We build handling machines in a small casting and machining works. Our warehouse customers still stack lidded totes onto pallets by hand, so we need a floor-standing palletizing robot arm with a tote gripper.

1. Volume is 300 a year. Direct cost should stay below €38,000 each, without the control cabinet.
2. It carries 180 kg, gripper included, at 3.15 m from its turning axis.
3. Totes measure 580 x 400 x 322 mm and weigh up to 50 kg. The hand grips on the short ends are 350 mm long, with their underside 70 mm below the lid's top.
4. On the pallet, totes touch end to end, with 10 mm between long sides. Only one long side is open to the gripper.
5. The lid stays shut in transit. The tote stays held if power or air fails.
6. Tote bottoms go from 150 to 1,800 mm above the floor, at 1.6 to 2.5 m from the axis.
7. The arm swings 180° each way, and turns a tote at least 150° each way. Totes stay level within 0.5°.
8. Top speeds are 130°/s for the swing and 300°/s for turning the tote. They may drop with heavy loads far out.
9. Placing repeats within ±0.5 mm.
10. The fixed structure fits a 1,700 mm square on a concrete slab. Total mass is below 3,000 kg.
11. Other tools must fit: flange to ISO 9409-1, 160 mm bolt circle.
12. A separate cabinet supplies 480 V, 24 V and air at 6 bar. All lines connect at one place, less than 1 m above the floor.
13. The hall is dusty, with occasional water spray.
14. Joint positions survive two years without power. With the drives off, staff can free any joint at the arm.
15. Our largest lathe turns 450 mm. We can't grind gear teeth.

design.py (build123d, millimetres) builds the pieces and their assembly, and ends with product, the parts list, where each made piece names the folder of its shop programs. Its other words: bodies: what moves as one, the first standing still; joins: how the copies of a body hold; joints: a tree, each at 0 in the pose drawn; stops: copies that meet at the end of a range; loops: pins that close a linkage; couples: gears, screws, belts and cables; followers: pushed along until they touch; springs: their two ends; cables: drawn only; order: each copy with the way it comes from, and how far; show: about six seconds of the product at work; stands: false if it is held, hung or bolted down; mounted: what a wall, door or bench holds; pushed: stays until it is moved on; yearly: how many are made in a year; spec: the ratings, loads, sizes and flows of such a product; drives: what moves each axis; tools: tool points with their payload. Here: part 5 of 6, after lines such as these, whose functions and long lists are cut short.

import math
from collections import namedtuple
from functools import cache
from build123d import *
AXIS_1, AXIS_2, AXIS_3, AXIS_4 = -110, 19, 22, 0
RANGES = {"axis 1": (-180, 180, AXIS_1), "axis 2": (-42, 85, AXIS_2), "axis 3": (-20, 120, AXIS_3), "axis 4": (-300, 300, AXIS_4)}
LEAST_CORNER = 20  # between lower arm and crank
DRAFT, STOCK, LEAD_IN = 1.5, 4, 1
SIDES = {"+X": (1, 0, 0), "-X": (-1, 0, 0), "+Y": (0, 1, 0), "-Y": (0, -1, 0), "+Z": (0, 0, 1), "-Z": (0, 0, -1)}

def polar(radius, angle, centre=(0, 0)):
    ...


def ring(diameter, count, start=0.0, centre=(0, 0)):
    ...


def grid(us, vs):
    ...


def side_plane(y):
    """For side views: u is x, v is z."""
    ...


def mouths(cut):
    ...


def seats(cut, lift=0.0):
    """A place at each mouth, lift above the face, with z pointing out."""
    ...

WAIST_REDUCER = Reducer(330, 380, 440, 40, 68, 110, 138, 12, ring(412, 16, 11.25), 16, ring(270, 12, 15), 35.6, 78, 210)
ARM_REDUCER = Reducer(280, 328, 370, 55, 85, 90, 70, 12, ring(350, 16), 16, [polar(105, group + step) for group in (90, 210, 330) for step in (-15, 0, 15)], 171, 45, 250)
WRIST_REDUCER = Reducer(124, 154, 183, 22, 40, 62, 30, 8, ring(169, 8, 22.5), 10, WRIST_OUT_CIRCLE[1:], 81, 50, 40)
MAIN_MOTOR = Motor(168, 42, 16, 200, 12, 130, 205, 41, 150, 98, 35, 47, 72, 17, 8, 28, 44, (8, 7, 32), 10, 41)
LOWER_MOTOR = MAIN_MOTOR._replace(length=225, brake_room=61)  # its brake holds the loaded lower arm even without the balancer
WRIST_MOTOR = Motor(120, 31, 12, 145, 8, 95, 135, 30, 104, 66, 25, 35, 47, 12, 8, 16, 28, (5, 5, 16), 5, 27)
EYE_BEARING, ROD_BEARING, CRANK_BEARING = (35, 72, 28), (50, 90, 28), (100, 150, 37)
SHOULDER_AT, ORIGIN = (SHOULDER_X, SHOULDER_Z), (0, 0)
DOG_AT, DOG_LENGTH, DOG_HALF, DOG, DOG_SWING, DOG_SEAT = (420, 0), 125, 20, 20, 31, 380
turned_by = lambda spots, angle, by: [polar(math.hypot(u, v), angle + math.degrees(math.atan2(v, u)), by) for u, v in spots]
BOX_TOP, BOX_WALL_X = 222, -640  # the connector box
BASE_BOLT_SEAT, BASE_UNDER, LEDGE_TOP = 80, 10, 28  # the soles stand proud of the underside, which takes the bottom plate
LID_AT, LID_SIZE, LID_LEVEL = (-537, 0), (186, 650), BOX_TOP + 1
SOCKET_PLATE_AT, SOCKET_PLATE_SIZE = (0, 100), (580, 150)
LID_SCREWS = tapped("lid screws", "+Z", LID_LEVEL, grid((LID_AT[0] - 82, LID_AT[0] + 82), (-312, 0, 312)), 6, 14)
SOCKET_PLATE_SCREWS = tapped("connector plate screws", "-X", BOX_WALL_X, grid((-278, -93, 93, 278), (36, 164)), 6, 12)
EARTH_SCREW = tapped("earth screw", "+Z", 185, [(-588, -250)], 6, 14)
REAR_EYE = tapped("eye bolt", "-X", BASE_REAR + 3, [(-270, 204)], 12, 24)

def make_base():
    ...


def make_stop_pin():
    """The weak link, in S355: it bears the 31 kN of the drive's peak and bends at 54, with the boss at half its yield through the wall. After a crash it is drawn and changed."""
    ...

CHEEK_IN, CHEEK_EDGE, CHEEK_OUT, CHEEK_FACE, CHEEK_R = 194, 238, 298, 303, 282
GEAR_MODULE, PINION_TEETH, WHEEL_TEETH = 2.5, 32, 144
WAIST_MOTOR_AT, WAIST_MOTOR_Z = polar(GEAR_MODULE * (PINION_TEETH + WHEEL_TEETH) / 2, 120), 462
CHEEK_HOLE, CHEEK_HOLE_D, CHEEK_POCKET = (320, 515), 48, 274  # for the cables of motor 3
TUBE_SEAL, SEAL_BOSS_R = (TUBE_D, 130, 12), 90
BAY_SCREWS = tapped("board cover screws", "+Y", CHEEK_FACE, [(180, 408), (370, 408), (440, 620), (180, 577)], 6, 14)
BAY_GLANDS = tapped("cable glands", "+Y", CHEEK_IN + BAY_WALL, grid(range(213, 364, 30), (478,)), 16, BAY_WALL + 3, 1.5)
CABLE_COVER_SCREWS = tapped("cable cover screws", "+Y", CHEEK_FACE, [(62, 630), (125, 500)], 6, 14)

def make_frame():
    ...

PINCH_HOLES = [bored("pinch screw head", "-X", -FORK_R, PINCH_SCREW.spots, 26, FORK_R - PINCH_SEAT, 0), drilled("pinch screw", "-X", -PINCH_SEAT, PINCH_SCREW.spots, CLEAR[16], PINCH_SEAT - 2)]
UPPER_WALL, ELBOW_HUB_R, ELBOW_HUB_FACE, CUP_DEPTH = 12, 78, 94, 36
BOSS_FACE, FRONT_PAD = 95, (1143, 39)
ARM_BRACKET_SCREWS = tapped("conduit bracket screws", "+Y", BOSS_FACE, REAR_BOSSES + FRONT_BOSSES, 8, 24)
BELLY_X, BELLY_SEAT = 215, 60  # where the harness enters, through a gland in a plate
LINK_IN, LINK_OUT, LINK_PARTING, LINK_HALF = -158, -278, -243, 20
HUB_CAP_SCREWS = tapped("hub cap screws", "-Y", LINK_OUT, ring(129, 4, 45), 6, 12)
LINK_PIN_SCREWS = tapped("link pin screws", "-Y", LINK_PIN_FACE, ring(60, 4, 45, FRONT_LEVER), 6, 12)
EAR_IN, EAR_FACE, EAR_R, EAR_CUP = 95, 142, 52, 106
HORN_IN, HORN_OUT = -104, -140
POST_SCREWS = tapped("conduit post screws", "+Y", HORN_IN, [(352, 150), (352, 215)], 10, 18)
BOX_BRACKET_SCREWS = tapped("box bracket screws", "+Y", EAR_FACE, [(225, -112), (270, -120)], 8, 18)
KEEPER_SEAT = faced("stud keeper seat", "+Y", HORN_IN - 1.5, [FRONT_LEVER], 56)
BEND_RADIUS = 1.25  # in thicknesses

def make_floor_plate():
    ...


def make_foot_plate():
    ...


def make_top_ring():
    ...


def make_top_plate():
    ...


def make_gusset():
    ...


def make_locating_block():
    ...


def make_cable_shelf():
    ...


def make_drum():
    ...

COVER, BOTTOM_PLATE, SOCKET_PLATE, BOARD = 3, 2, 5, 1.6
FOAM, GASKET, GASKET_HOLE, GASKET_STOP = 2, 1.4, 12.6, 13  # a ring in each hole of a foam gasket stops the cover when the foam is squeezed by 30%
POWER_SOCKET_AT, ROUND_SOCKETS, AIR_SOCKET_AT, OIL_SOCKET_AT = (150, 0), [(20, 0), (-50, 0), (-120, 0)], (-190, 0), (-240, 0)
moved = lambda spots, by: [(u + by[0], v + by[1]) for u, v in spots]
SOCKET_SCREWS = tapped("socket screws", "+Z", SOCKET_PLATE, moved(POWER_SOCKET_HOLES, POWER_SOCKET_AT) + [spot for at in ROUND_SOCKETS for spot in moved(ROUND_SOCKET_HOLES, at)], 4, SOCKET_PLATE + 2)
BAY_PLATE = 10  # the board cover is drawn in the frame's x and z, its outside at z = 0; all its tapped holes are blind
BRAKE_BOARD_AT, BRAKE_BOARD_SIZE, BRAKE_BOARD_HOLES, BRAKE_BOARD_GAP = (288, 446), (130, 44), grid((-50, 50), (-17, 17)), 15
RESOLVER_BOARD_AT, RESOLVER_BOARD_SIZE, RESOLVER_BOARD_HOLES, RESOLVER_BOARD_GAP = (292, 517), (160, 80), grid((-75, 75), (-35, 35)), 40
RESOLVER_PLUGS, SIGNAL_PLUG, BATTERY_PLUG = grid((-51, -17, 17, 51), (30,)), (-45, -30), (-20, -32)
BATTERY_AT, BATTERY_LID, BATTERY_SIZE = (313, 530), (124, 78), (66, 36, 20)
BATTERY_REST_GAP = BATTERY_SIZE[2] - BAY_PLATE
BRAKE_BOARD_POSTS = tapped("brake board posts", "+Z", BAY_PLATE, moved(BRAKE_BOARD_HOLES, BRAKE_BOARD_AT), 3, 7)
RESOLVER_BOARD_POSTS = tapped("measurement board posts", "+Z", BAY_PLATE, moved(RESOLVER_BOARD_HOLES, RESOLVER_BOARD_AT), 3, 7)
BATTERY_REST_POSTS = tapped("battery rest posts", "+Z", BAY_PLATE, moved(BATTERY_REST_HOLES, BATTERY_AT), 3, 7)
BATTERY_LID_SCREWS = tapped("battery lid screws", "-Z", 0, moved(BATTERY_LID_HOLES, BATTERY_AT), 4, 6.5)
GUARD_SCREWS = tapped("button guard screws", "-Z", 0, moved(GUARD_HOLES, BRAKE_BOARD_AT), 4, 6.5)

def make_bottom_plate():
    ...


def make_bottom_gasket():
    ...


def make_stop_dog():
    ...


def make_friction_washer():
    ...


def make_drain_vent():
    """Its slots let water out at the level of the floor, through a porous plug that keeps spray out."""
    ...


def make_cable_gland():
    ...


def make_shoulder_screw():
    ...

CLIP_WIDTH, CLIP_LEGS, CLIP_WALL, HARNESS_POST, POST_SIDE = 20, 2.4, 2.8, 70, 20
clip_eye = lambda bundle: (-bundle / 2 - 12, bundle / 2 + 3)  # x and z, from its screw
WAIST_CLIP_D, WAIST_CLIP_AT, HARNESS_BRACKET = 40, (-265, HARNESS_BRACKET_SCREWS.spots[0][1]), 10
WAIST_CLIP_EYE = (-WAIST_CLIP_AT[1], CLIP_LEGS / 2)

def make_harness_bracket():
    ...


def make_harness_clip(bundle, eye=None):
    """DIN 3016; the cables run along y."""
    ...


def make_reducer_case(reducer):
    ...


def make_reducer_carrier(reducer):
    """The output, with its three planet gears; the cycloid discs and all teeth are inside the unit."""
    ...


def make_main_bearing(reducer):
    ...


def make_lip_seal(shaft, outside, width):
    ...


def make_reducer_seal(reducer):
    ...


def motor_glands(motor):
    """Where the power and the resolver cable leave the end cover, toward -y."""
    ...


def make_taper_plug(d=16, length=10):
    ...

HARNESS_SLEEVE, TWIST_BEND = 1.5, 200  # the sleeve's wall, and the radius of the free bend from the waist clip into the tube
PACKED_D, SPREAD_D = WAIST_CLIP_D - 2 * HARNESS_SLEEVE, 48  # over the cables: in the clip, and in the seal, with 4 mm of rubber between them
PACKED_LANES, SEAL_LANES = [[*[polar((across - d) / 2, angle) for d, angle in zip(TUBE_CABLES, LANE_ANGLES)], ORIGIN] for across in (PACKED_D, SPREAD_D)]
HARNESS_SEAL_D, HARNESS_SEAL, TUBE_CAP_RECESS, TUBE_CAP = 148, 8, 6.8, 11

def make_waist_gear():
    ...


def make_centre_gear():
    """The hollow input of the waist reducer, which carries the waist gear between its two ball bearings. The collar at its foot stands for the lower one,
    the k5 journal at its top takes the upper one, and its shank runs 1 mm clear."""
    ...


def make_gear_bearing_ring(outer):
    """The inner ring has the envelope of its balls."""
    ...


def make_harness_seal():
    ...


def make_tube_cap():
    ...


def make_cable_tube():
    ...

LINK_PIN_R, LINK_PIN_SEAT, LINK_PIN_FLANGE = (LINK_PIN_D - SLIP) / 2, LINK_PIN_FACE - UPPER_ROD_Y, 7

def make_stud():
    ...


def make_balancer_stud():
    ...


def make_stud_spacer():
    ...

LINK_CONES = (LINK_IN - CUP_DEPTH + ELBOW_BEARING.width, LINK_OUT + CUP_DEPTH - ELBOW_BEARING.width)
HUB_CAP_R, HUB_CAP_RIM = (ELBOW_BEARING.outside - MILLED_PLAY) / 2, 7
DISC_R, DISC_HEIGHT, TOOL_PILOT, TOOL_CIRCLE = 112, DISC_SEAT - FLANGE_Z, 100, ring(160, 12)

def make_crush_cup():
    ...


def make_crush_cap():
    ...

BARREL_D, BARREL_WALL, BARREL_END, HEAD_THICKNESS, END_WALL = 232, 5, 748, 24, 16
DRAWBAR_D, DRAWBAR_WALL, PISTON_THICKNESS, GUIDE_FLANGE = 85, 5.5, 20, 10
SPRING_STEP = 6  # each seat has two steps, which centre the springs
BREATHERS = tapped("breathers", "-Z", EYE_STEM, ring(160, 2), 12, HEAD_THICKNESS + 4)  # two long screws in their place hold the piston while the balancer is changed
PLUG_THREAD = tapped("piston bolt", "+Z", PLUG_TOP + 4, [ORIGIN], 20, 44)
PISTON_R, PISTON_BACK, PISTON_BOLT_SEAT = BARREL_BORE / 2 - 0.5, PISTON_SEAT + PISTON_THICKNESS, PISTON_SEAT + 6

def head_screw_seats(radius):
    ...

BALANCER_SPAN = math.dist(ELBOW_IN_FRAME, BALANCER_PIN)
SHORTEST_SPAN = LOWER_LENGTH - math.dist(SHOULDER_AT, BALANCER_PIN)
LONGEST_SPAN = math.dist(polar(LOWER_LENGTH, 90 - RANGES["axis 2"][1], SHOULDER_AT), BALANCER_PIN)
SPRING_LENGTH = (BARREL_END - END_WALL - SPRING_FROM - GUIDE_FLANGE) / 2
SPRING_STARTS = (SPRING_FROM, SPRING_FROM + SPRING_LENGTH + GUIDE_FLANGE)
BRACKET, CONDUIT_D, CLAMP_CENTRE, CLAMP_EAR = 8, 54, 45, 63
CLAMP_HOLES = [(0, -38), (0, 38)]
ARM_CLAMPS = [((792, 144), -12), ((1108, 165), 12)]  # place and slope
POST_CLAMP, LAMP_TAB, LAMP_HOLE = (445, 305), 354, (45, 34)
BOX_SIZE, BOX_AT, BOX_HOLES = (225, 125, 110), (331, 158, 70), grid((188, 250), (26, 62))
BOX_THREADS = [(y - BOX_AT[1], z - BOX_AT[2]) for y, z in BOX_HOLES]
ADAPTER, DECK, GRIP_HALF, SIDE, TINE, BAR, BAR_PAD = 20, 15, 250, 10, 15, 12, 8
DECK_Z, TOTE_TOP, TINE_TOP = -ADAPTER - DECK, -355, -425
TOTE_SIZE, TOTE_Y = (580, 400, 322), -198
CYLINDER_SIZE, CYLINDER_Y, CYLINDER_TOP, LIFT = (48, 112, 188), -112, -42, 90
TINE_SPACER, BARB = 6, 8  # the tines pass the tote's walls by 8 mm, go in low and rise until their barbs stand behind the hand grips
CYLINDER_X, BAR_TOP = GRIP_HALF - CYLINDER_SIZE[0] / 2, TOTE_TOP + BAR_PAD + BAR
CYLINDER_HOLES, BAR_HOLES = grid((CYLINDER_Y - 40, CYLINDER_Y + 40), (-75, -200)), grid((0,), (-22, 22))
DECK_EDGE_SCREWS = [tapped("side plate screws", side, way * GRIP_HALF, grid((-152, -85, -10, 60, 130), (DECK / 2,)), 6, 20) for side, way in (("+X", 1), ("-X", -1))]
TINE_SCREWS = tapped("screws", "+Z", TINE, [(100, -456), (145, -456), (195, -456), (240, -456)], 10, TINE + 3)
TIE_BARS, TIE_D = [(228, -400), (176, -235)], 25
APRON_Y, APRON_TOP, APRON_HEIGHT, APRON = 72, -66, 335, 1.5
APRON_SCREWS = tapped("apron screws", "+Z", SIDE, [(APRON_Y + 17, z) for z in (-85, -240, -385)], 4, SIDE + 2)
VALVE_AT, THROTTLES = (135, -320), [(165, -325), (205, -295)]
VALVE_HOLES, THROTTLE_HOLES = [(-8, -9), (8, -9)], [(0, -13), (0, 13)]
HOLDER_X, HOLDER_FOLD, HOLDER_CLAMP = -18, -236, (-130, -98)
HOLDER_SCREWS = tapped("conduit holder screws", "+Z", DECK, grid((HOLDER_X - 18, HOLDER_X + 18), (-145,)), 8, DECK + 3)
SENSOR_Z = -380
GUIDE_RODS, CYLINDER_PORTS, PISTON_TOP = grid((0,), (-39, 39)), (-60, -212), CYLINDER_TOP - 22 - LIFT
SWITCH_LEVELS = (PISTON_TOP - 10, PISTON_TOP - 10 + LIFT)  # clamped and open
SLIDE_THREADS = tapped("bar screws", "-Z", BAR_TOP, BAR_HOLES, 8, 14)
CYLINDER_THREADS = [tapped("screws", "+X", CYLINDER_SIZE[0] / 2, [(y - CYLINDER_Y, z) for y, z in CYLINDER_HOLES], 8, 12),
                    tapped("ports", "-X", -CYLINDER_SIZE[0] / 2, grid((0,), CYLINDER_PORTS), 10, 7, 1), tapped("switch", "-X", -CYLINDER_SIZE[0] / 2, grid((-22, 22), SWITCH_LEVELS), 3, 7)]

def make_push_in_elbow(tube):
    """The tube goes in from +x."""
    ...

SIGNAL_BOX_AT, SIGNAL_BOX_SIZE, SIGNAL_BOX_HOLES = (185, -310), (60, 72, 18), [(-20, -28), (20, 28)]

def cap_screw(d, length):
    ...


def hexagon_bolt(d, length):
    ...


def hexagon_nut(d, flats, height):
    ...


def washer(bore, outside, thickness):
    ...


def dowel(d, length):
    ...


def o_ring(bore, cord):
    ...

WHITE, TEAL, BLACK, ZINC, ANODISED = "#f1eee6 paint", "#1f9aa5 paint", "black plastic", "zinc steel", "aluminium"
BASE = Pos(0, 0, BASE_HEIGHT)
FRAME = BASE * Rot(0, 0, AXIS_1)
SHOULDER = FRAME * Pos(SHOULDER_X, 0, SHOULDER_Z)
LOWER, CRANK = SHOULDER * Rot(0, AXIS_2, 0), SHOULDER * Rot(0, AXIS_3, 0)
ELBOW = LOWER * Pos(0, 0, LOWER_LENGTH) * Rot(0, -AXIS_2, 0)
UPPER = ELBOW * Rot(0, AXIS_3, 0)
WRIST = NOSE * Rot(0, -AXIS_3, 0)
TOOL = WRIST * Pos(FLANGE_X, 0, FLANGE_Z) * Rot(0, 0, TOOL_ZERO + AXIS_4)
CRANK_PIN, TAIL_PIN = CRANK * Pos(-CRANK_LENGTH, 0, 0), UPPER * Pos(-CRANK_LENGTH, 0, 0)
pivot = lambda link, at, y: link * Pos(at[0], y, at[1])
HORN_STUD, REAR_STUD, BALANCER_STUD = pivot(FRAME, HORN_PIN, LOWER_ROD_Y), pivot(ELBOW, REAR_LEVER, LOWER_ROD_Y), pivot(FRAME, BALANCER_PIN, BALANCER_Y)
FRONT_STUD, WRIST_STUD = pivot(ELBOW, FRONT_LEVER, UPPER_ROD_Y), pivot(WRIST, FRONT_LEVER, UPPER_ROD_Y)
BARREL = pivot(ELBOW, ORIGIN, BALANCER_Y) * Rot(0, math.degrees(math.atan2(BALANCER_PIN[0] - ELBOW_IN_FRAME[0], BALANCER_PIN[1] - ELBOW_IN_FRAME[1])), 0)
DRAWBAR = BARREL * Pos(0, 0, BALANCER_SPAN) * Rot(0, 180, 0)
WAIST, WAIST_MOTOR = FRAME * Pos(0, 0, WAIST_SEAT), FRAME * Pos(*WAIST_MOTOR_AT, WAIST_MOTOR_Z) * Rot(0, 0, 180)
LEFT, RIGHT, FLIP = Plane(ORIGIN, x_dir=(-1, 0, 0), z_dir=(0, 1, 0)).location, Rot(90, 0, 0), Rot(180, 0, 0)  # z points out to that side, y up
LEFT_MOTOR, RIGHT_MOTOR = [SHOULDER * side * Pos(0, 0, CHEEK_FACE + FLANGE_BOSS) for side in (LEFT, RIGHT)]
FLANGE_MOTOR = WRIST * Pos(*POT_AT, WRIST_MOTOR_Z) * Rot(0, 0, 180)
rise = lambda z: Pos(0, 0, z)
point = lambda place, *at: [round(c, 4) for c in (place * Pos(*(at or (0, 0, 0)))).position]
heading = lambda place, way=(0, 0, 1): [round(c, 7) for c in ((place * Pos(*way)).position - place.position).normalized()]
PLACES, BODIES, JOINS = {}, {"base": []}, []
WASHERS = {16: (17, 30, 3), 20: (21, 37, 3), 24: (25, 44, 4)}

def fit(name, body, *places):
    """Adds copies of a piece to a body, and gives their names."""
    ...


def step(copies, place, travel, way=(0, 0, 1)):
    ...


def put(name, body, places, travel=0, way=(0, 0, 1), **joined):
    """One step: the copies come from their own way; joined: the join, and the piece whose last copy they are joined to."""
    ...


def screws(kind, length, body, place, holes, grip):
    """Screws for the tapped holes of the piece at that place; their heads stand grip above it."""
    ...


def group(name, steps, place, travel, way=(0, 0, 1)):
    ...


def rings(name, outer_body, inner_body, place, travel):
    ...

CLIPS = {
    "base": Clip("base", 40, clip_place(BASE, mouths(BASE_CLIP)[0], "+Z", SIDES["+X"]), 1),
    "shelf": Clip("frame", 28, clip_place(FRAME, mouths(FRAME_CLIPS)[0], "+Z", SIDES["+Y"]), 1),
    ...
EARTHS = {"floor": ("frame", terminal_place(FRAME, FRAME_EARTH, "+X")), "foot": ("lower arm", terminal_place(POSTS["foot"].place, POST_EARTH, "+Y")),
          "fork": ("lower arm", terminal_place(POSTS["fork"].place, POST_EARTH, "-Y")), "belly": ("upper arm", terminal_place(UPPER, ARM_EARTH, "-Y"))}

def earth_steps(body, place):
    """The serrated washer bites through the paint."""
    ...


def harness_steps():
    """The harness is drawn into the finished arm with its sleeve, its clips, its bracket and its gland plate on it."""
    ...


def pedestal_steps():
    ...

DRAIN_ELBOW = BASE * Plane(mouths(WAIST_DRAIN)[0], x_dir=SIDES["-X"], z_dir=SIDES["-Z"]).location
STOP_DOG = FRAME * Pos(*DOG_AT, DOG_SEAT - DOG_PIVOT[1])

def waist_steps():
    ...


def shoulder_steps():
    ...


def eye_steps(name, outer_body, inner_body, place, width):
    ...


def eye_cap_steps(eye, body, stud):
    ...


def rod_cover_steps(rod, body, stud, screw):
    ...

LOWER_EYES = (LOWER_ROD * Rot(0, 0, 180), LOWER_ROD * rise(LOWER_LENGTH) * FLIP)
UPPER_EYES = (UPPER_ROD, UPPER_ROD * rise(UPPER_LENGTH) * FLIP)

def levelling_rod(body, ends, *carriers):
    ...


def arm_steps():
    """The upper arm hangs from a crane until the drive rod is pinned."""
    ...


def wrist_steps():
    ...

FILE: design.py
def levelling_steps():
    link = [put("Elbow link", "link", ELBOW), put("Stud", "link", REAR_STUD * RIGHT, 60, press="Elbow link"),
            rings("Elbow", "link", "lower arm", ELBOW * LEFT * rise(LINK_IN - CUP_DEPTH), 60), put("Elbow seal", "link", ELBOW * RIGHT * rise(1 - LINK_IN), 30, SIDES["-Z"], press="Elbow link")]
    # The upper rod goes onto the wrist's stud, and is swung down beside the link
    rod, onto_stud = group("upper rod", levelling_rod("upper rod", UPPER_EYES, "link", "wrist"), ELBOW, 200, SIDES["-Y"])
    onto_stud["turn"] = {"at": point(WRIST_STUD), "axis": heading(WRIST, SIDES["+Y"]), "angle": 15}
    return [*group("link", link, ELBOW, 200, SIDES["-Y"]), rings("Elbow", "link", "lower arm", ELBOW * RIGHT * rise(-LINK_OUT - CUP_DEPTH), 60),
            put("Shaft nut", "lower arm", ELBOW * RIGHT * rise(-LINK_CONES[1]), 40), put("Cap screw M16x70", "lower arm", LOWER * seats(PINCH_HOLES[1])[0], 130),
            put("Hub cap", "link", ELBOW * RIGHT * rise(-LINK_OUT), 30),
            screws("Button screw", 16, "link", ELBOW, HUB_CAP_SCREWS, HUB_CAP_RIM), rod, onto_stud,
            put("Link pin", "link", FRONT_STUD * LEFT, 130, SIDES["-Z"]), screws("Button screw", 16, "link", ELBOW, LINK_PIN_SCREWS, LINK_PIN_FLANGE),
            *rod_cover_steps("upper rod", "link", UPPER_EYES[0] * LEFT, 30), *rod_cover_steps("upper rod", "wrist", UPPER_EYES[1] * LEFT, 100), put("Stud keeper", "wrist", WRIST * seats(KEEPER_SEAT)[0], 30),
            *group("lower rod", levelling_rod("lower rod", LOWER_EYES, "frame", "link"), FRAME, 80, SIDES["-Y"]),
            *rod_cover_steps("lower rod", "frame", LOWER_EYES[0] * LEFT, 110), *rod_cover_steps("lower rod", "link", LOWER_EYES[1] * LEFT, 110)]


def balancer_steps():
    """It is closed in a press, which squeezes the springs, and goes onto its pins with two long screws holding the piston; the breathers then take their place."""
    inward, pack = SIDES["-Z"], lambda z: [put(name, "barrel", BARREL * rise(z + up), BARREL_END, SIDES["-Z"]) for name, up in (("Outer spring", 0), ("Inner spring", SPRING_STEP))]
    steps = [put("Balancer end", "barrel", BARREL), put("Balancer barrel", "barrel", BARREL, 40, inward, weld="Balancer end"), put("Drawbar bush", "barrel", BARREL, BARREL_END, inward, press="Balancer end"),
             put("Wiper", "barrel", BARREL, 30, press="Balancer end"), *pack(SPRING_STARTS[1]), put("Spring guide", "guide", BARREL * rise(SPRING_STARTS[1] - GUIDE_FLANGE / 2), BARREL_END, inward), *pack(SPRING_STARTS[0])]
    bar = [put("Drawbar socket", "drawbar", DRAWBAR), put("Rod eye", "drawbar", DRAWBAR, 60, inward, weld="Drawbar socket"), put("Drawbar", "drawbar", DRAWBAR, 40, weld="Drawbar socket"),
           put("Drawbar plug", "drawbar", DRAWBAR, 40, weld="Drawbar"), *eye_steps("Eye", "drawbar", "frame", DRAWBAR, EYE_BEARING[2])]
    piston = [put("Piston", "drawbar", DRAWBAR), {**put("Piston band", "drawbar", DRAWBAR), "in_place": "wound"}]
    steps += [*group("drawbar", bar, BARREL, BARREL_END), *group("piston", piston, DRAWBAR, 150), screws("Bolt", 50, "drawbar", DRAWBAR, PLUG_THREAD, PISTON_BOLT_SEAT - PLUG_THREAD.level)]
    head = [put("Balancer head", "barrel", BARREL), put("Rod eye", "barrel", BARREL, 40, inward, weld="Balancer head"), *eye_steps("Eye", "barrel", "lower arm", BARREL, EYE_BEARING[2])]
    steps += [*group("balancer head", head, BARREL, 60, inward), *[put("Button screw M10x25", "barrel", BARREL * seat.location, 30) for seat in head_screw_seats(BARREL_D / 2)]]
    return [put("Stud spacer", "frame", BALANCER_STUD * LEFT, 60), *group("balancer", steps, FRAME, 250, SIDES["+Y"]),
            *eye_cap_steps("barrel", "lower arm", BARREL * LEFT), *eye_cap_steps("drawbar", "frame", DRAWBAR * LEFT),
            put("Breather", "barrel", [BARREL * seat for seat in seats(BREATHERS)], 20)]


SOCKETS = BASE * Plane((BOX_WALL_X - 2 * GASKET, *SOCKET_PLATE_AT), x_dir=(0, -1, 0), z_dir=(-1, 0, 0)).location
BAY_FACE = FRAME * side_plane(CHEEK_FACE + GASKET + BAY_PLATE).location


def gasket_steps(name, body, gasket, way, link, holes, layers=1):
    return [put(name, body, gasket, 100, SIDES[way]), *[put("Gasket stop", body, [link * seat for seat in seats(holes, k * GASKET)], 20) for k in range(layers)]]


def cover_steps():
    front, lid, earth = SOCKETS * rise(SOCKET_PLATE), BAY_FACE * Pos(*BATTERY_AT, -GASKET), BASE * seats(EARTH_SCREW)[0]
    plate = [put("Connector plate", "base", SOCKETS), put("Power socket", "base", front * Pos(*POWER_SOCKET_AT), 30), put("Round socket", "base", [front * Pos(*at) for at in ROUND_SOCKETS], 30),
             screws("Button screw", 8, "base", SOCKETS, SOCKET_SCREWS, COVER), put("Air bulkhead", "base", front * Pos(*AIR_SOCKET_AT), 30), put("Oil bulkhead", "base", front * Pos(*OIL_SOCKET_AT), 30),
             put("Panel nut M20", "base", [SOCKETS * Pos(*at) * FLIP for at in (AIR_SOCKET_AT, OIL_SOCKET_AT)], 30)]
    cover = [put("Board cover", "frame", BAY_FACE)]
    for name, place, way, posts, gap, grip, length in (("Battery rest", Pos(*BATTERY_AT), "+Z", BATTERY_REST_POSTS, BATTERY_REST_GAP, COVER, 8),
                                                       ("Brake release board", Pos(*BRAKE_BOARD_AT, BOARD) * FLIP, "-Z", BRAKE_BOARD_POSTS, BRAKE_BOARD_GAP, BOARD, 6),
                                                       ("Measurement board", Pos(*RESOLVER_BOARD_AT), "+Z", RESOLVER_BOARD_POSTS, RESOLVER_BOARD_GAP, BOARD, 6)):
        cover += [put(f"Standoff {gap}", "frame", [BAY_FACE * seat for seat in seats(posts)], 15), put(name, "frame", BAY_FACE * rise(BAY_PLATE + gap) * place, 30, SIDES[way]),
                  screws("Cap screw", length, "frame", BAY_FACE, posts, gap + grip)]
    buttons = BAY_FACE * Pos(*BRAKE_BOARD_AT) * FLIP
    return [*gasket_steps("Connector gasket", "base", SOCKETS * rise(-2 * GASKET), "+Z", BASE, SOCKET_PLATE_SCREWS, 2), *group("connector plate", plate, SOCKETS, 150),
            screws("Button screw", 16, "base", BASE, SOCKET_PLATE_SCREWS, SOCKET_PLATE + 2 * GASKET),
            *earth_steps("base", earth), put("Eye bolt", "base", BASE * seats(REAR_EYE)[0], 30),
            *gasket_steps("Base lid gasket", "base", BASE * rise(LID_LEVEL), "+Z", BASE, LID_SCREWS), put("Base lid", "base", BASE * rise(LID_LEVEL + GASKET), 20),
            screws("Button screw", 12, "base", BASE, LID_SCREWS, COVER + GASKET),
            put("Cheek grommet", "frame", pivot(FRAME, CHEEK_HOLE, -CHEEK_OUT) * RIGHT, 40, snap="Frame"),
            put("Cable cover", "frame", FRAME * side_plane(CHEEK_FACE + COVER).location, 100, SIDES["-Z"]), screws("Button screw", 12, "frame", FRAME, CABLE_COVER_SCREWS, COVER),
            *gasket_steps("Board cover gasket", "frame", BAY_FACE * rise(BAY_PLATE + GASKET - FOAM), "-Z", FRAME, BAY_SCREWS), *group("board cover", cover, FRAME, 150, SIDES["+Y"]),
            screws("Button screw", 20, "frame", FRAME, BAY_SCREWS, BAY_PLATE + GASKET), put("Battery", "frame", lid * rise(GASKET), 40, SIDES["-Z"]),
            *gasket_steps("Battery lid gasket", "frame", lid, "-Z", BAY_FACE, BATTERY_LID_SCREWS), put("Battery lid", "frame", lid * rise(-COVER), 30, SIDES["-Z"]),
            screws("Button screw", 10, "frame", BAY_FACE, BATTERY_LID_SCREWS, COVER + GASKET), put("Button membrane", "frame", buttons, 30), put("Button guard", "frame", buttons, 30),
            screws("Button screw", 8, "frame", BAY_FACE, GUARD_SCREWS, COVER)]


ARM_SIDE, POST = UPPER * side_plane(BOSS_FACE + BRACKET).location, WRIST * side_plane(HORN_IN + BRACKET).location
FOLD = (1 + BEND_RADIUS) * BRACKET
LAMP = POST * Plane((POST_CLAMP[0] - 40 + LAMP_HOLE[0], LAMP_TAB + FOLD, FOLD + LAMP_HOLE[1]), z_dir=(0, 1, 0)).location
JUNCTION_BOX = WRIST * Plane(BOX_AT, x_dir=(0, 1, 0), z_dir=(1, 0, 0)).location


def clamp_steps(body, place):
    return [put("Conduit clamp", body, place, 30), put("Cap screw M6x70", body, [place * Pos(*at, CLAMP_EAR) for at in CLAMP_HOLES], 75)]


def dress_steps():
    steps = [put(f"{which} conduit bracket", "upper arm", ARM_SIDE, 30, SIDES["-Z"]) for which in ("Rear", "Front")] + [screws("Button screw", 20, "upper arm", UPPER, ARM_BRACKET_SCREWS, BRACKET)]
    steps += [put("Slot grommet", "upper arm", UPPER * side_plane(BOSS_FACE - STOCK).location, 30, SIDES["-Z"], glue="Upper arm")]
    for at, slope in ARM_CLAMPS:
        steps += clamp_steps("upper arm", ARM_SIDE * Pos(*at) * Rot(0, 0, slope) * FLIP)
    box = [put("Box bracket", "wrist", WRIST * Pos(0, EAR_FACE, 0) * Rot(-90, 0, 0)), step(fit("Junction box", "wrist", JUNCTION_BOX) + fit("Junction box lid", "wrist", JUNCTION_BOX), JUNCTION_BOX, 30),
           put("Button screw M6x16", "wrist", [JUNCTION_BOX * Pos(*at, -BRACKET) * FLIP for at in BOX_THREADS], 20)]
    return [*steps, put("Conduit post", "wrist", POST, 60, SIDES["-Z"]), screws("Button screw", 20, "wrist", WRIST, POST_SCREWS, BRACKET), put("Lamp", "wrist", LAMP, 30),
            put("Panel nut M22", "wrist", LAMP * FLIP * rise(BRACKET), 25), *clamp_steps("wrist", POST * Pos(*POST_CLAMP) * Rot(0, 0, 90) * FLIP),
            *group("junction box", box, WRIST, 150, SIDES["+Y"]), screws("Button screw", 20, "wrist", WRIST, BOX_BRACKET_SCREWS, BRACKET)]


CYLINDERS = [TOOL * Pos(way * CYLINDER_X, CYLINDER_Y) * Rot(0, 0, turn) for way, turn in ((1, 0), (-1, 180))]
VALVE = TOOL * Plane((GRIP_HALF, *VALVE_AT), x_dir=(0, 0, 1), z_dir=(-1, 0, 0)).location
SIGNAL_BOX = TOOL * Plane.YZ.offset(-GRIP_HALF).location * Pos(*SIGNAL_BOX_AT)
SENSOR = TOOL * Pos(0, APRON_Y, SENSOR_Z) * RIGHT


def gripper_steps():
    deck, upright = TOOL * rise(DECK_Z), lambda x: TOOL * Plane.YZ.offset(x).location
    across = lambda x, way, spots: [TOOL * Plane((x, *at), z_dir=(way, 0, 0)).location for at in spots]
    steps = [put("Dowel 12x45", "disc", deck * Pos(*TOOL_CIRCLE[0], 2), 30, SIDES["-Z"], press="Turning disc"), put("Tool adapter", "disc", TOOL, 45, SIDES["-Z"]),
             put("Gripper deck", "disc", deck, 30, SIDES["-Z"]), put("Cap screw M12x55", "disc", [deck * Pos(*at) * FLIP for at in TOOL_CIRCLE[1::2]], 60),
             put("Dowel 12x30", "disc", deck * Pos(*TOOL_CIRCLE[6]), 40, SIDES["-Z"], press="Gripper deck")]
    outside, tine_x = GRIP_HALF + SIDE, GRIP_HALF + SIDE + TINE_SPACER
    for way, holes in zip((1, -1), DECK_EDGE_SCREWS):
        steps += [put("Side plate", "disc", upright(min(way * outside, way * GRIP_HALF)), 30, (0, 0, way)), screws("Cap screw", 25, "disc", deck, holes, SIDE)]
    steps += [put("Apron", "disc", TOOL * Pos(0, APRON_Y, 0) * Rot(-90, 0, 0), 300, SIDES["-Z"]), put("Tote sensor", "disc", SENSOR, 60), put("Panel nut M20", "disc", SENSOR * FLIP * rise(APRON), 60),
              put("Valve", "disc", VALVE, 30), put("Cap screw M3x25", "disc", [VALVE * Pos(*at, 18) for at in VALVE_HOLES], 30), step(fit("Tie bar", "disc", *across(0, 1, TIE_BARS)), TOOL, 150, SIDES["+Y"]),
              put("Signal box", "disc", SIGNAL_BOX, 30), put("Cap screw M3x25", "disc", [SIGNAL_BOX * Pos(*at, SIGNAL_BOX_SIZE[2]) for at in SIGNAL_BOX_HOLES], 30),
              put("Throttle", "disc", [upright(outside) * Pos(*at) for at in THROTTLES], 30),
              put("Cap screw M3x25", "disc", across(outside + 18, 1, [spot for at in THROTTLES for spot in moved(THROTTLE_HOLES, at)]), 30)]
    tote = TOOL * Pos(0, TOTE_Y, TOTE_TOP)
    jaws = [{"put": fit("Tote", "disc", tote) + fit("Tote lid", "disc", tote), "path": [[0, 0, 2 * BARB], [450 * c for c in heading(TOOL, SIDES["-Y"])]]}]
    for way, cylinder, clamp in zip((1, -1), CYLINDERS, ("clamp 1", "clamp 2")):
        ports = [cylinder * Plane(at, x_dir=(0, way, 0), z_dir=(-1, 0, 0)).location for at in mouths(CYLINDER_THREADS[1])]
        switches = [cylinder * Plane((-CYLINDER_SIZE[0] / 2, way * y, z), x_dir=(0, 0, 1), z_dir=(-1, 0, 0)).location for y, z in zip((22, -22), SWITCH_LEVELS)]
        jaw = [{"put": fit("Cylinder body", "disc", cylinder) + fit("Cylinder slide", clamp, cylinder)}, put("Air elbow", "disc", ports, 20),
               put("Cylinder switch", "disc", switches, 20), put("Cap screw M3x10", "disc", [switch * rise(5) for switch in switches], 15),
               put("Clamp bar", clamp, cylinder * rise(BAR_TOP - BAR), 20, SIDES["-Z"]), screws("Sunk screw", 25, clamp, cylinder, SLIDE_THREADS, BAR),
               put("Lid pad", clamp, cylinder * rise(TOTE_TOP), 20, SIDES["-Z"], glue="Clamp bar")]
        steps += [put("Button screw M4x10", "disc", across(way * (GRIP_HALF - APRON), -way, APRON_SCREWS.spots), 15), put("Cap screw M8x25", "disc", across(way * outside, way, TIE_BARS), 30),
                  put("Tine spacer", "disc", upright(min(way * outside, way * tine_x)), 30, (0, 0, way)), put("Tine", "disc", upright(min(way * tine_x, way * (tine_x + TINE))), 30, (0, 0, way)),
                  put("Cap screw M10x30", "disc", across(way * GRIP_HALF, -way, TINE_SCREWS.spots), 35)]
        jaws += [*group(clamp, jaw, TOOL, 300, SIDES["-Y"]), put("Button screw M8x20", "disc", across(way * outside, way, CYLINDER_HOLES), 25)]
    return [*steps, put("Conduit holder", "disc", TOOL * rise(BRACKET - ADAPTER) * Rot(0, 180, 0), 30, SIDES["-Z"]), screws("Button screw", 20, "disc", deck, HOLDER_SCREWS, BRACKET),
            *clamp_steps("disc", TOOL * Plane((HOLDER_CLAMP[0], HOLDER_FOLD - FOLD, HOLDER_CLAMP[1]), x_dir=(0, 0, 1), z_dir=(0, -1, 0)).location),
            *jaws]


ORDER = [*pedestal_steps(), *waist_steps(), *shoulder_steps(), *arm_steps(), *wrist_steps(), *levelling_steps(), *balancer_steps(), *harness_steps(), *cover_steps(), *dress_steps(), *gripper_steps()]
JOINS += [["Tote-1", f"Tine-{k}", "rests"] for k in (1, 2)] + [["Lower arm-1", "Elbow sleeve-1", "clamp"]]


# ---------------------------------------------------------------- joints and drives
def joint(name, on, moves, place, way=(0, 1, 0), kind="hinge", **more):
    if name in RANGES:
        low, high, pose = RANGES[name]
        more["range"] = [low - pose, high - pose]
    return {"name": name, "type": kind, "on": on, "moves": moves, "at": point(place), "axis": heading(place, way), **more}


def loop(first, second, place):
    return {"between": [first, second], "at": point(place), "axis": heading(FRAME, (0, 1, 0))}

def reduction(follows, drive, kind, reducer, copy=1):
    return {"follows": follows, "drive": drive, "ratio": reducer.ratio, "between": [f"{kind} reducer input gear-{copy}", f"{kind} reducer carrier-{copy}"], "unit": True}


def drive(name, motor, copy, rated, peak, speed):
    return {"joint": name, "by": [f"{motor} motor stator-{copy}", f"{motor} motor rotor-{copy}"], "rated": rated, "peak": peak, "speed": speed, "brake": True}


ALONG, STROKE = SIDES["+Z"], (SHORTEST_SPAN - BALANCER_SPAN - 1, LONGEST_SPAN - BALANCER_SPAN + 1)
# The controller keeps the corner between lower arm and crank from 20 to 160 degrees, so axes 2 and 3 don't reach all their limits together
# It also keeps the gripper off the floor, and axis 4 within 170 degrees each way while this conduit is fitted.
JOINTS = [
    joint("axis 1", "base", "frame", WAIST, ALONG), joint("axis 2", "frame", "lower arm", SHOULDER),
    joint("axis 3", "frame", "crank", SHOULDER, after={"axis 2": RANGES["axis 3"][1] + LEAST_CORNER - 90 - AXIS_2}),
    joint("elbow", "lower arm", "upper arm", ELBOW), joint("wrist pivot", "upper arm", "wrist", WRIST), joint("axis 4", "wrist", "disc", TOOL, ALONG),
    joint("crank pin", "crank", "drive rod", CRANK_PIN), joint("link pivot", "lower arm", "link", pivot(ELBOW, ORIGIN, (LINK_IN + LINK_OUT) / 2)),
    joint("lower rod pin", "frame", "lower rod", HORN_STUD), joint("upper rod pin", "link", "upper rod", FRONT_STUD), joint("balancer pin", "lower arm", "barrel", BARREL),
    joint("drawbar", "barrel", "drawbar", BARREL * rise(BARREL_END), ALONG, "slide", range=list(STROKE)),
    joint("spring guide", "barrel", "guide", BARREL * rise(SPRING_STARTS[1]), ALONG, "slide", range=[end / 2 for end in STROKE]),
    joint("centre gear", "frame", "centre gear", WAIST, ALONG),
    joint("stop dog", "frame", "stop dog", STOP_DOG, ALONG, range=[-DOG_SWING, DOG_SWING], holds_by=["Friction washer-1", "Stop dog-1"]),
    *[joint(f"motor {k + 1}", on, f"rotor {k + 1}", place, ALONG) for k, (on, place) in enumerate((("frame", WAIST_MOTOR), ("frame", LEFT_MOTOR), ("frame", RIGHT_MOTOR), ("wrist", FLANGE_MOTOR)))],
    # the tote's lid ends the clamps' way down; with no tote they go 35 further
    *[joint(f"clamp {k + 1}", "disc", f"clamp {k + 1}", place * rise(CYLINDER_PORTS[1]), ALONG, "slide", range=[0, LIFT]) for k, place in enumerate(CYLINDERS)],
]
LOOPS = [loop("drive rod", "upper arm", TAIL_PIN), loop("lower rod", "link", REAR_STUD), loop("upper rod", "wrist", WRIST_STUD), loop("drawbar", "frame", BALANCER_STUD)]
COUPLES = [
    reduction("centre gear", "axis 1", "Waist", WAIST_REDUCER), {"follows": "motor 1", "drive": "centre gear", "ratio": -WHEEL_TEETH / PINION_TEETH, "between": ["Waist pinion-1", "Waist gear-1"]},
    reduction("motor 2", "axis 2", "Arm", ARM_REDUCER), reduction("motor 3", "axis 3", "Arm", ARM_REDUCER, 2), reduction("motor 4", "axis 4", "Wrist", WRIST_REDUCER),
    {"follows": "spring guide", "drive": "drawbar", "ratio": 0.5, "between": ["Spring guide-1", "Piston-1"]},  # no gearing: it floats between two equal packs of springs
]
# With 180 kg, axis 2 holds 8270 N m, of which the balancer leaves 3360 at most; axis 3 holds 3750. The levelling rods take the wrist's overhang to the frame.
# The rated torque lasts up to a mean 1750 rpm; top speed and peak torque are for moments. The controller lowers speed and acceleration with load and reach, to the motors' heat and the waist bearing's 20580 N m.
DRIVES = [
    drive("axis 1", "Main", 1, 3100, 7800, 130), drive("axis 2", "Lower arm", 1, 4360, 10000, 130), drive("axis 3", "Main", 2, 4360, 10000, 130), drive("axis 4", "Wrist", 1, 480, 1300, 300),
    *[{"joint": f"clamp {k}", "by": [f"Cylinder body-{k}", f"Cylinder slide-{k}"], "rated": 480, "peak": 480, "speed": 300} for k in (1, 2)],
]
SPRINGS = [{"copy": f"{which} spring-{copy}", "from": [near, point(BARREL, 0, 0, z + up)], "to": [far, point(BARREL, 0, 0, z + SPRING_LENGTH - up)]}
           for which, up in (("Outer", 0), ("Inner", SPRING_STEP)) for copy, near, far, z in ((1, "guide", "barrel", SPRING_STARTS[1]), (2, "drawbar", "guide", SPRING_STARTS[0]))]


# ---------------------------------------------------------------- cables and hoses
LINKS = {"base": BASE, "frame": FRAME, "lower arm": LOWER, "upper arm": UPPER, "wrist": WRIST, "disc": TOOL}
RUBBER, GREEN, BLUE, EARTH_WIRE = "black rubber", "#4f9a3c plastic", "#2f6fd0 plastic", "#b5c22f plastic"
# Side by side in the clips
SHELF_LANES, ARM_LANES, NOSE_LANES = ring(15, 4), ring(16, 5), ring(11, 3)
BASE_LANES = [polar(13.5, 270), polar(13.5, 315), polar(13.5, 0), polar(13.5, 225), polar(13.5, 180), polar(13.5, 135), polar(13.5, 90), polar(13.5, 45), ORIGIN]


def on(body, *spots, shift=(0, 0, 0)):
    return [(body, (LINKS[body] * Pos(*at) * Pos(*shift)).position) for at in spots]


def gland(body, motor, place, which):
    """The last, straight stretch into a motor: 0 for power, 1 for the resolver."""
    return [(body, (place * Pos(*motor_glands(motor)[which]) * Pos(0, -out, 0)).position) for out in (12, 0)]


def cable(d, finish, *legs):
    stations = [station for leg in legs for station in leg]
    spans = [b[1] - a[1] for a, b in zip(stations, stations[1:])]
    ways = [spans[0], *[a * (b.length / a.length) + b * (a.length / b.length) for a, b in zip(spans, spans[1:])], spans[-1]]
    return {"d": d, "finish": finish, "through": [[body, [round(c, 1) for c in at], [round(c, 3) for c in way.normalized()]] for (body, at), way in zip(stations, ways)]}


def clipped(name, lane):
    """Through a harness clip; lane: the cable's place in the bundle."""
    body, bundle, place, sense = CLIPS[name]
    x, z = clip_eye(bundle)
    return [(body, (place * Pos(x + lane[0], way * CLIP_WIDTH / 2, z + lane[1])).position) for way in (-sense, sense)]


def behind_socket(y, back=16):
    start = BOX_WALL_X - 2 * GASKET - SOCKET_PLATE + back
    return on("base", (start, y, SOCKET_PLATE_AT[1]), (start + 30, y, SOCKET_PLATE_AT[1]))


def twisting_span(lane):
    """From the waist clip round a free bend and up the middle of the cable tube to the seal. Nothing holds or touches it on the way, and it is untwisted at the middle of axis 1.

    Each cable twists over all that length, and is drawn with its lane turning evenly too
    """
    start, level, r = WAIST_CLIP_AT[0] + CLIP_WIDTH / 2, LEDGE_TOP + HARNESS_BRACKET + WAIST_CLIP_EYE[1], TWIST_BEND
    run = lambda angle: -start - r + r * math.radians(angle)
    free_length = run(90) + WAIST_MOTOR_Z - level - r
    u, v = PACKED_LANES[lane]
    clip, bend = [(x, v, level - u) for x in (start - CLIP_WIDTH, start)], []
    for angle in (0, 30, 60):
        u, v = turned_by([PACKED_LANES[lane]], AXIS_1 * run(angle) / free_length, ORIGIN)[0]
        x, z = polar(r + u, angle - 90, (-r, level + r))
        bend.append((x, v, z))
    return on("base", *clip, *bend) + on("frame", (*SEAL_LANES[lane], WAIST_MOTOR_Z))


def harness_sleeve():
    """Braided polyester, which keeps the bundle of axis 1 together and opens out toward the seal; the cables are greased, and slide in it"""
    braid = cable(WAIST_CLIP_D, BLACK, twisting_span(PACKED_LANES.index(ORIGIN)))
    return [{**braid, "through": braid["through"][:-1]}, {**braid, "d": SPREAD_D + 2 * HARNESS_SLEEVE, "through": braid["through"][-2:]}]


def through_waist(lane, socket_y, back=16):
    """From a socket's back through both clips in the base, and out through the harness seal."""
    return (behind_socket(socket_y, back) + on("base", (-548, 0.5 * socket_y, 76)) + clipped("base", BASE_LANES[lane])
            + twisting_span(lane) + on("frame", (*SEAL_LANES[lane], WAIST_MOTOR_Z + HARNESS_SEAL)))


def over_the_shelf(k):
    """Out between the left cheek and motor 1."""
    u, v = SHELF_LANES[k]
    return on("frame", (u - 3, 205, 492 + v)) + clipped("shelf", (u, v))


def through_right_cheek(dx):
    x, z = CHEEK_HOLE
    return on("frame", (x + dx, 20 - CHEEK_POCKET, z), (x + dx, -CHEEK_OUT - 20, z))


def round_the_fork(radius, lift):
    """The elbow's slack lies in the fork, under the hub."""
    return on("lower arm", *[(*polar(radius, -100 - 60 * k, (12, 0)), 1130 + 11 * k + lift) for k in range(5)])


def up_the_arms(k):
    """Held before and after the shoulder and the elbow, with a loop for the whole swing of each."""
    u, v = lane = ARM_LANES[k]
    return (clipped("floor", lane) + on("frame", (320, 0, 450), (450, 0, 492), (505, 0, 610), shift=(0, -u, v)) + clipped("foot", (u, -v))
            + on("lower arm", (70, 0, 130), (85, 0, 400), (65, 0, 700), (10, -5, 950), shift=(-v, -u, 0)) + clipped("fork", (u, -v)) + round_the_fork(56 + u, v)
            + on("upper arm", (125, 5, -80), (195, 0, -35), shift=(-v, -u, v))
            + on("upper arm", (BELLY_X, 0, BELLY_SEAT - 36), (BELLY_X, 0, BELLY_SEAT - 10), (BELLY_X, 0, BELLY_SEAT + 16), shift=(-v, -u, 0))
            + on("upper arm", (240, 0, 145), (310, 0, 170), (380, 0, 168), shift=(-v, -2.5 * u, 2.5 * v)))


def to_the_wrist(k):
    u, v = NOSE_LANES[k]
    return on("upper arm", (620, -10, 100), (900, -20, 70), (1150, -14, 32), shift=(0, -u, v)) + clipped("nose", (-u, v)) + on("wrist", (25, -u - 6, 14 + v))


def into_bay(k):
    """Through a gland in the back of the boards' bay."""
    x, z = BAY_GLANDS.spots[k]
    return on("frame", (x, CHEEK_IN - 27, z), (x, BAY_GLANDS.level - 10, z), (x, BAY_GLANDS.level, z))


def from_board(plug, k):
    """Out of a plug on the measurement board and out of the bay, by a coil of 300 mm or more, so that the cover is plugged in outside the bay.

    The crimped contacts pass the gland, and are then clicked into their housing.
    """
    (x0, z0), (x1, z1), y = moved([plug], RESOLVER_BOARD_AT)[0], BAY_GLANDS.spots[k], CHEEK_FACE + GASKET - RESOLVER_BOARD_GAP - 7
    centre, start = (min(max((x0 + x1) / 2, 252), 325), 500), 90 if z0 > 500 else -90
    angles = range(start + 60, 600, 60) if z0 > 500 else range(start + 60, 240, 60)
    coil = [(x, y - 12 - 22 * n / (len(angles) - 1), z) for n, angle in enumerate(angles) for x, z in [polar(48, angle, centre)]]
    return on("frame", (x0, y, z0), (x0, y - 3, z0), *coil) + into_bay(k)[::-1]


def earth_end(name):
    body, place = EARTHS[name]
    return [(body, (place * Pos(x, 0, 3.5)).position) for x in (16, 30)]


def into_signal_box(port):
    at = [*grid((-20, -2), (24, 8, -8, -24)), (18, 8)][port]
    return [("disc", (SIGNAL_BOX * Pos(*at, SIGNAL_BOX_SIZE[2] + out)).position) for out in (14, 0)]


# The conduit, from its first clamp on the upper arm to its last on the gripper
CONDUIT = (on("upper arm", (768, 148, 149), (816, 148, 139), (950, 152, 132), (1084, 148, 160), (1132, 148, 170))
           + on("wrist", (-12, 185, 228), (62, 200, 103), (156, 200, -34), (283, 200, -74), (423, 200, -49), (505, 120, 20), (475, -15, 160), (445, -51, 280), (445, -51, 330), (455, -60, 445))
           + on("disc", (74, -300, 775), (144, -300, 625), (71, -300, 418), (-43, -300, 238), (-116, -300, 51), (-130, -299, -70), (-130, -299, -122)))
IN_CONDUIT = lambda offset: [(body, at + Vector(offset)) for body, at in CONDUIT]
OVER_APRON = lambda x: on("disc", (x, 50, -51), (x, 95, -51))
# What passes axis 1 is PUR robot cable with spiral screens, and PUR air hose, all rated for torsion of +-360 degrees a metre on bends of 10 diameters
CABLES = [
    cable(13, RUBBER, through_waist(2, -190), on("frame", (-12, 85, 534)), over_the_shelf(2), on("frame", (-40, 378, 484), (-110, 382, 520), (-155, 365, 595), (-135, 345, 668)),
          gland("frame", MAIN_MOTOR, WAIST_MOTOR, 0)),
    cable(13, RUBBER, through_waist(1, -170), on("frame", (12, 85, 534)), over_the_shelf(0), on("frame", (40, 392, 476), (150, 445, 482), (255, 532, 535), (290, 585, 630)),
          gland("frame", LOWER_MOTOR, LEFT_MOTOR, 0)),
    cable(13, RUBBER, through_waist(7, -150), on("frame", (80, -48, 536), (230, -105, 502), (305, -180, 500)), through_right_cheek(-4), on("frame", (305, -460, 520), (290, -562, 600)),
          gland("frame", MAIN_MOTOR, RIGHT_MOTOR, 0)),
    cable(11, RUBBER, through_waist(8, -130), on("frame", (83, -8, 527)), up_the_arms(0), to_the_wrist(0), on("wrist", (115, 35, 12), (175, 115, 56), (240, 130, 56)),
          gland("wrist", WRIST_MOTOR, FLANGE_MOTOR, 0)),
    cable(8, RUBBER, from_board(RESOLVER_PLUGS[0], 0), on("frame", (170, 125, 486), (50, 130, 498)), over_the_shelf(1), on("frame", (-35, 390, 494), (-115, 396, 525), (-168, 376, 598), (-155, 350, 672)),
          gland("frame", MAIN_MOTOR, WAIST_MOTOR, 1)),
    cable(8, RUBBER, from_board(RESOLVER_PLUGS[1], 1), on("frame", (190, 110, 478), (48, 120, 480)), over_the_shelf(3), on("frame", (32, 402, 468), (142, 458, 474), (238, 540, 530), (266, 585, 630)),
          gland("frame", LOWER_MOTOR, LEFT_MOTOR, 1)),
    cable(8, RUBBER, from_board(RESOLVER_PLUGS[2], 2), on("frame", (280, 70, 492), (318, -100, 496), (324, -185, 500)), through_right_cheek(7), on("frame", (326, -455, 522), (316, -560, 605)),
          gland("frame", MAIN_MOTOR, RIGHT_MOTOR, 1)),
    cable(8, RUBBER, from_board(RESOLVER_PLUGS[3], 5), on("frame", (315, 95, 470), (185, 72, 472), (148, 32, 478)), up_the_arms(2), to_the_wrist(1),
          on("wrist", (112, 50, 0), (175, 105, 36), (222, 116, 42)), gland("wrist", WRIST_MOTOR, FLANGE_MOTOR, 1)),
    cable(8, RUBBER, through_waist(3, -20), on("frame", (35, 40, 540), (200, 75, 520), (290, 115, 492)), from_board(SIGNAL_PLUG, 3)[::-1]),
    cable(8, RUBBER, through_waist(0, -110), on("frame", (80, 28, 515), (230, 55, 512), (322, 108, 494)), into_bay(4),
          on("frame", (325, 228, 448), (280, 232, 434), (230, 236, 436), (212, 240, 462), (240, 244, 478), (275, 246, 450), (315, 248, 436), (344, 262, 452), (346, 277, 484), (317, 281, 512), (288, 290, 484), (288, 292, 469))),
    cable(4, RUBBER, on("frame", (346, 302, 520), (366, 301, 520), (386, 280, 520), (384, 252, 516), (330, 246, 500), (280, 246, 486), (272, 254, 485), (272, 257, 485))),  # the battery's two cores
    # the lamp's cable, by the junction box
    cable(8, RUBBER, through_waist(6, 50), on("frame", (49, -25, 533)), up_the_arms(4), to_the_wrist(2), on("wrist", (120, 10, 22), (190, 40, 78), (290, 66, 120), (340, 68, 200), (376, 68, 168), (376, 68, 151))),
    cable(5, RUBBER, on("wrist", (376, 98, 151), (376, 98, 170), (392, 55, 222), (402, -20, 185), (428, -70, 132), (442, -115, 130), (449, -146, 200), (450, -148, 332), (450, -148, 350))),
    # the gripper's cable and its air, which leave by the slot in the upper arm
    cable(8, GREEN, through_waist(5, 120), on("frame", (45, -8, 538)), up_the_arms(3)[:-1]),
    cable(8, RUBBER, through_waist(4, -AIR_SOCKET_AT[0], 22), on("frame", (40, 10, 536)), up_the_arms(1)[:-1]),
    cable(15, "nickel", up_the_arms(3)[-2:]), cable(15, BLACK, up_the_arms(1)[-2:]),  # an M12 plug and a push-in union behind the gland plate, so that what flexes in the conduit is changed alone
    cable(8, GREEN, up_the_arms(3)[-1:], on("upper arm", (490, 35, 157), (535, 85, 156), (640, 145, 170)), IN_CONDUIT((10, 0, 0)),
          on("disc", (-115, -280, -185), (-110, -190, -165), (-125, -110, -70)), OVER_APRON(-140), on("disc", (-150, 175, -110), (-160, 212, -255)), into_signal_box(8)),
    cable(8, RUBBER, up_the_arms(1)[-1:], on("upper arm", (475, 42, 160), (516, 85, 159), (635, 152, 158)), IN_CONDUIT((-10, 0, 0)),
          on("disc", (-135, -275, -200), (-80, -175, -180), (5, -115, -72), (95, -30, -52)), OVER_APRON(122), on("disc", (130, 140, -150), (175, 135, -300), (210, 80, -320), (241, 104, -320), (241, 108, -320))),
    cable(CONDUIT_D, BLACK, CONDUIT), *harness_sleeve(),
    # protective earth, 6 mm2, from the power socket to the base and from the frame to both arms, and the waist's oil drain
    cable(5, EARTH_WIRE, behind_socket(-202), on("base", (-530, -215, 125), (-515, -240, 170), (-550, -250, 188), (-572, -250, 188))),
    cable(5, EARTH_WIRE, earth_end("floor"), on("frame", (320, -45, 456), (450, -22, 492), (505, -22, 610)), earth_end("foot")[::-1]),
    cable(5, EARTH_WIRE, earth_end("fork"), round_the_fork(76, 12), on("upper arm", (120, 0, -50), (190, -55, 10), (295, -62, 48)), earth_end("belly")[::-1]),
    cable(12, "clear", [("base", (DRAIN_ELBOW * Pos(x, 0, 17)).position) for x in (14, 30)], on("base", (-130, 105, 125), (-240, 130, 55), (-400, 175, 45)), behind_socket(-OIL_SOCKET_AT[0], 22)[::-1]),
    # from the valve to the throttles, and on to both ends of both cylinders
    cable(6, BLUE, on("disc", (241, 162, -329), (241, 172, -329), (232, 196, -360), (232, 172, -392), (255, 163, -392), (273, 165, -378), (269, 165, -353))),
    cable(6, BLUE, on("disc", (241, 162, -310), (241, 176, -310), (228, 212, -360), (228, 176, -402), (258, 168, -400), (278, 195, -380), (269, 205, -340), (269, 205, -323))),
    *[cable(6, BLUE, on("disc", (269, y + 4 * way, z + 28), (269, y + 4 * way, z + 40), (282, 150, -240 + 10 * k), (262, 130 + 4 * way, -236 + 8 * k), (240, 130 + 4 * way, -236 + 8 * k),
                        (170 + 30 * way, 128, -170 + 30 * k)), OVER_APRON(way * (172 + 12 * k))[::-1], on("disc", (way * 188, -60, port), (way * 188, CYLINDER_Y + 20, port)))
      for k, ((y, z), port) in enumerate(zip(THROTTLES, CYLINDER_PORTS[::-1])) for way in (1, -1)],
    # each check valve is opened by the air that feeds the other
    cable(4, BLUE, on("disc", (269, 175, -345), (269, 185, -345), (270, 232, -338), (269, 240, -312), (269, 222, -300), (269, 215, -300))),
    cable(4, BLUE, on("disc", (269, 195, -314), (269, 175, -314))),
    # reed switches, tote sensor and the valve's coils, to the signal box
    *[cable(4, RUBBER, on("disc", (way * 199, CYLINDER_Y + y, z + 13 * out), (way * 199, CYLINDER_Y + y, z + 24 * out), (way * 197, CYLINDER_Y + y + 40, z + 42 * out)), OVER_APRON(way * (206 + 8 * k)),
            on("disc", (way * 110 - 70, 135, -120 - 10 * k), (8 * k - 150, 140, -270 - 16 * (k + way + 1))), into_signal_box(k + way + 1))
      for k, (y, z, out) in enumerate(zip((22, -22), SWITCH_LEVELS, (1, -1))) for way in (1, -1)],
    cable(4, RUBBER, on("disc", (0, APRON_Y + 45, SENSOR_Z), (0, APRON_Y + 60, SENSOR_Z), (-90, 175, -360)), into_signal_box(7)),
    *[cable(4, RUBBER, on("disc", (241, 141, VALVE_AT[1] + 76 * way), (241, 141, VALVE_AT[1] + 86 * way), (205, 141, VALVE_AT[1] + 112 * way), (60, 150 - 10 * way, -330 + 40 * way)),
            into_signal_box(5 - way)) for way in (1, -1)],
]


if __name__ == "__main__":
    assembly = Compound(children=[
        PLACES["Foot plate"][0] * make_foot_plate(),  # Foot plate-1
        PLACES["Drum"][0] * make_drum(),  # Drum-1
        *[place * piece for piece in [make_gusset()] for place in PLACES["Gusset"]],  # Gusset
        PLACES["Cable shelf"][0] * make_cable_shelf(),  # Cable shelf-1
        PLACES["Top ring"][0] * make_top_ring(),  # Top ring-1
        PLACES["Floor plate"][0] * make_floor_plate(),  # Floor plate-1
        *[place * piece for piece in [make_locating_block()] for place in PLACES["Locating block"]],  # Locating block
        *[place * piece for piece in [hexagon_bolt(12, 40)] for place in PLACES["Bolt M12x40"]],  # Bolt M12x40
        *[place * piece for piece in [hexagon_nut(20, 30, 18)] for place in PLACES["Nut M20"]],  # Nut M20
        *[place * piece for piece in [hexagon_bolt(20, 60)] for place in PLACES["Bolt M20x60"]],  # Bolt M20x60
        *[place * piece for piece in [washer(*WASHERS[20])] for place in PLACES["Washer M20"]],  # Washer M20
        *[place * piece for piece in [hexagon_bolt(20, 50)] for place in PLACES["Bolt M20x50, thread lock"]],  # Bolt M20x50, thread lock
        PLACES["Top plate"][0] * make_top_plate(),  # Top plate-1
        *[place * piece for piece in [washer(*WASHERS[16])] for place in PLACES["Washer M16"]],  # Washer M16
        *[place * piece for piece in [hexagon_bolt(16, 50)] for place in PLACES["Bolt M16x50"]],  # Bolt M16x50
        *[place * piece for piece in [dowel(20, 40)] for place in PLACES["Dowel 20x40"]],  # Dowel 20x40
        PLACES["Waist reducer input gear"][0] * make_centre_gear(),  # Waist reducer input gear-1
        PLACES["Waist reducer case"][0] * make_reducer_case(WAIST_REDUCER),  # Waist reducer case-1
        *[place * piece for piece in [make_main_bearing(WAIST_REDUCER)] for place in PLACES["Waist reducer bearing"]],  # Waist reducer bearing
        PLACES["Waist reducer seal"][0] * make_reducer_seal(WAIST_REDUCER),  # Waist reducer seal-1
        PLACES["Waist reducer carrier"][0] * make_reducer_carrier(WAIST_REDUCER),  # Waist reducer carrier-1
        PLACES["O-ring 374x3.5"][0] * o_ring(374, 3.5),  # O-ring 374x3.5-1
        PLACES["O-ring 210x3.5"][0] * o_ring(210, 3.5),  # O-ring 210x3.5-1
        PLACES["Waist gear"][0] * make_waist_gear(),  # Waist gear-1
        *[place * piece for piece in [cap_screw(8, 30)] for place in PLACES["Cap screw M8x30, thread lock"]],  # Cap screw M8x30, thread lock
        PLACES["Gear bearing outer ring"][0] * make_gear_bearing_ring(outer=True),  # Gear bearing outer ring-1
        PLACES["Gear bearing inner ring"][0] * make_gear_bearing_ring(outer=False),  # Gear bearing inner ring-1
        PLACES["Frame"][0] * make_frame(),  # Frame-1
        *[place * piece for piece in [make_crush_cup()] for place in PLACES["Crush cup"]],  # Crush cup
        *[place * piece for piece in [make_crush_cap()] for place in PLACES["Crush cap"]],  # Crush cap
        PLACES["Harness seal"][0] * make_harness_seal(),  # Harness seal-1
        PLACES["Tube cap"][0] * make_tube_cap(),  # Tube cap-1
        *[place * piece for piece in [cap_screw(5, 20)] for place in PLACES["Cap screw M5x20, thread lock"]],  # Cap screw M5x20, thread lock
        *[place * piece for piece in [make_stud()] for place in PLACES["Stud"]],  # Stud
        PLACES["Balancer stud"][0] * make_balancer_stud(),  # Balancer stud-1
        PLACES["Stud spacer"][0] * make_stud_spacer(),  # Stud spacer-1
        PLACES["Friction washer"][0] * make_friction_washer(),  # Friction washer-1
        PLACES["Stop dog"][0] * make_stop_dog(),  # Stop dog-1
        PLACES["Shoulder screw"][0] * make_shoulder_screw(),  # Shoulder screw-1
        PLACES["Tube seal"][0] * make_lip_seal(*TUBE_SEAL),  # Tube seal-1
        *[place * piece for piece in [cap_screw(12, 50)] for place in PLACES["Cap screw M12x50"]],  # Cap screw M12x50
        PLACES["Base"][0] * make_base(),  # Base-1
        PLACES["Stop pin"][0] * make_stop_pin(),  # Stop pin-1
        PLACES["Bottom gasket"][0] * make_bottom_gasket(),  # Bottom gasket-1
        PLACES["Bottom plate"][0] * make_bottom_plate(),  # Bottom plate-1
        *[place * piece for piece in [make_drain_vent()] for place in PLACES["Drain vent"]],  # Drain vent
        *[place * piece for piece in [make_taper_plug(10, 8)] for place in PLACES["Blanking plug"]],  # Blanking plug
        *[place * piece for piece in [cap_screw(16, 70)] for place in PLACES["Cap screw M16x70"]],  # Cap screw M16x70
        PLACES["Cable tube"][0] * make_cable_tube(),  # Cable tube-1
        PLACES["O-ring 106x2.5"][0] * o_ring(106, 2.5),  # O-ring 106x2.5-1
        *[place * piece for piece in [cap_screw(6, 20)] for place in PLACES["Cap screw M6x20"]],  # Cap screw M6x20
        PLACES["Drain elbow"][0] * make_push_in_elbow(12),  # Drain elbow-1
        *[place * piece for piece in [make_taper_plug()] for place in PLACES["Taper plug"]],  # Taper plug
        *[place * piece for piece in [make_taper_plug(8, 8)] for place in PLACES["Grease plug"]],  # Grease plug
        *[place * piece for piece in [make_cable_gland()] for place in PLACES["Cable gland"]],  # Cable gland
        PLACES["Harness bracket"][0] * make_harness_bracket(),  # Harness bracket-1
        PLACES["Waist clip"][0] * make_harness_clip(WAIST_CLIP_D, WAIST_CLIP_EYE),  # Waist clip-1
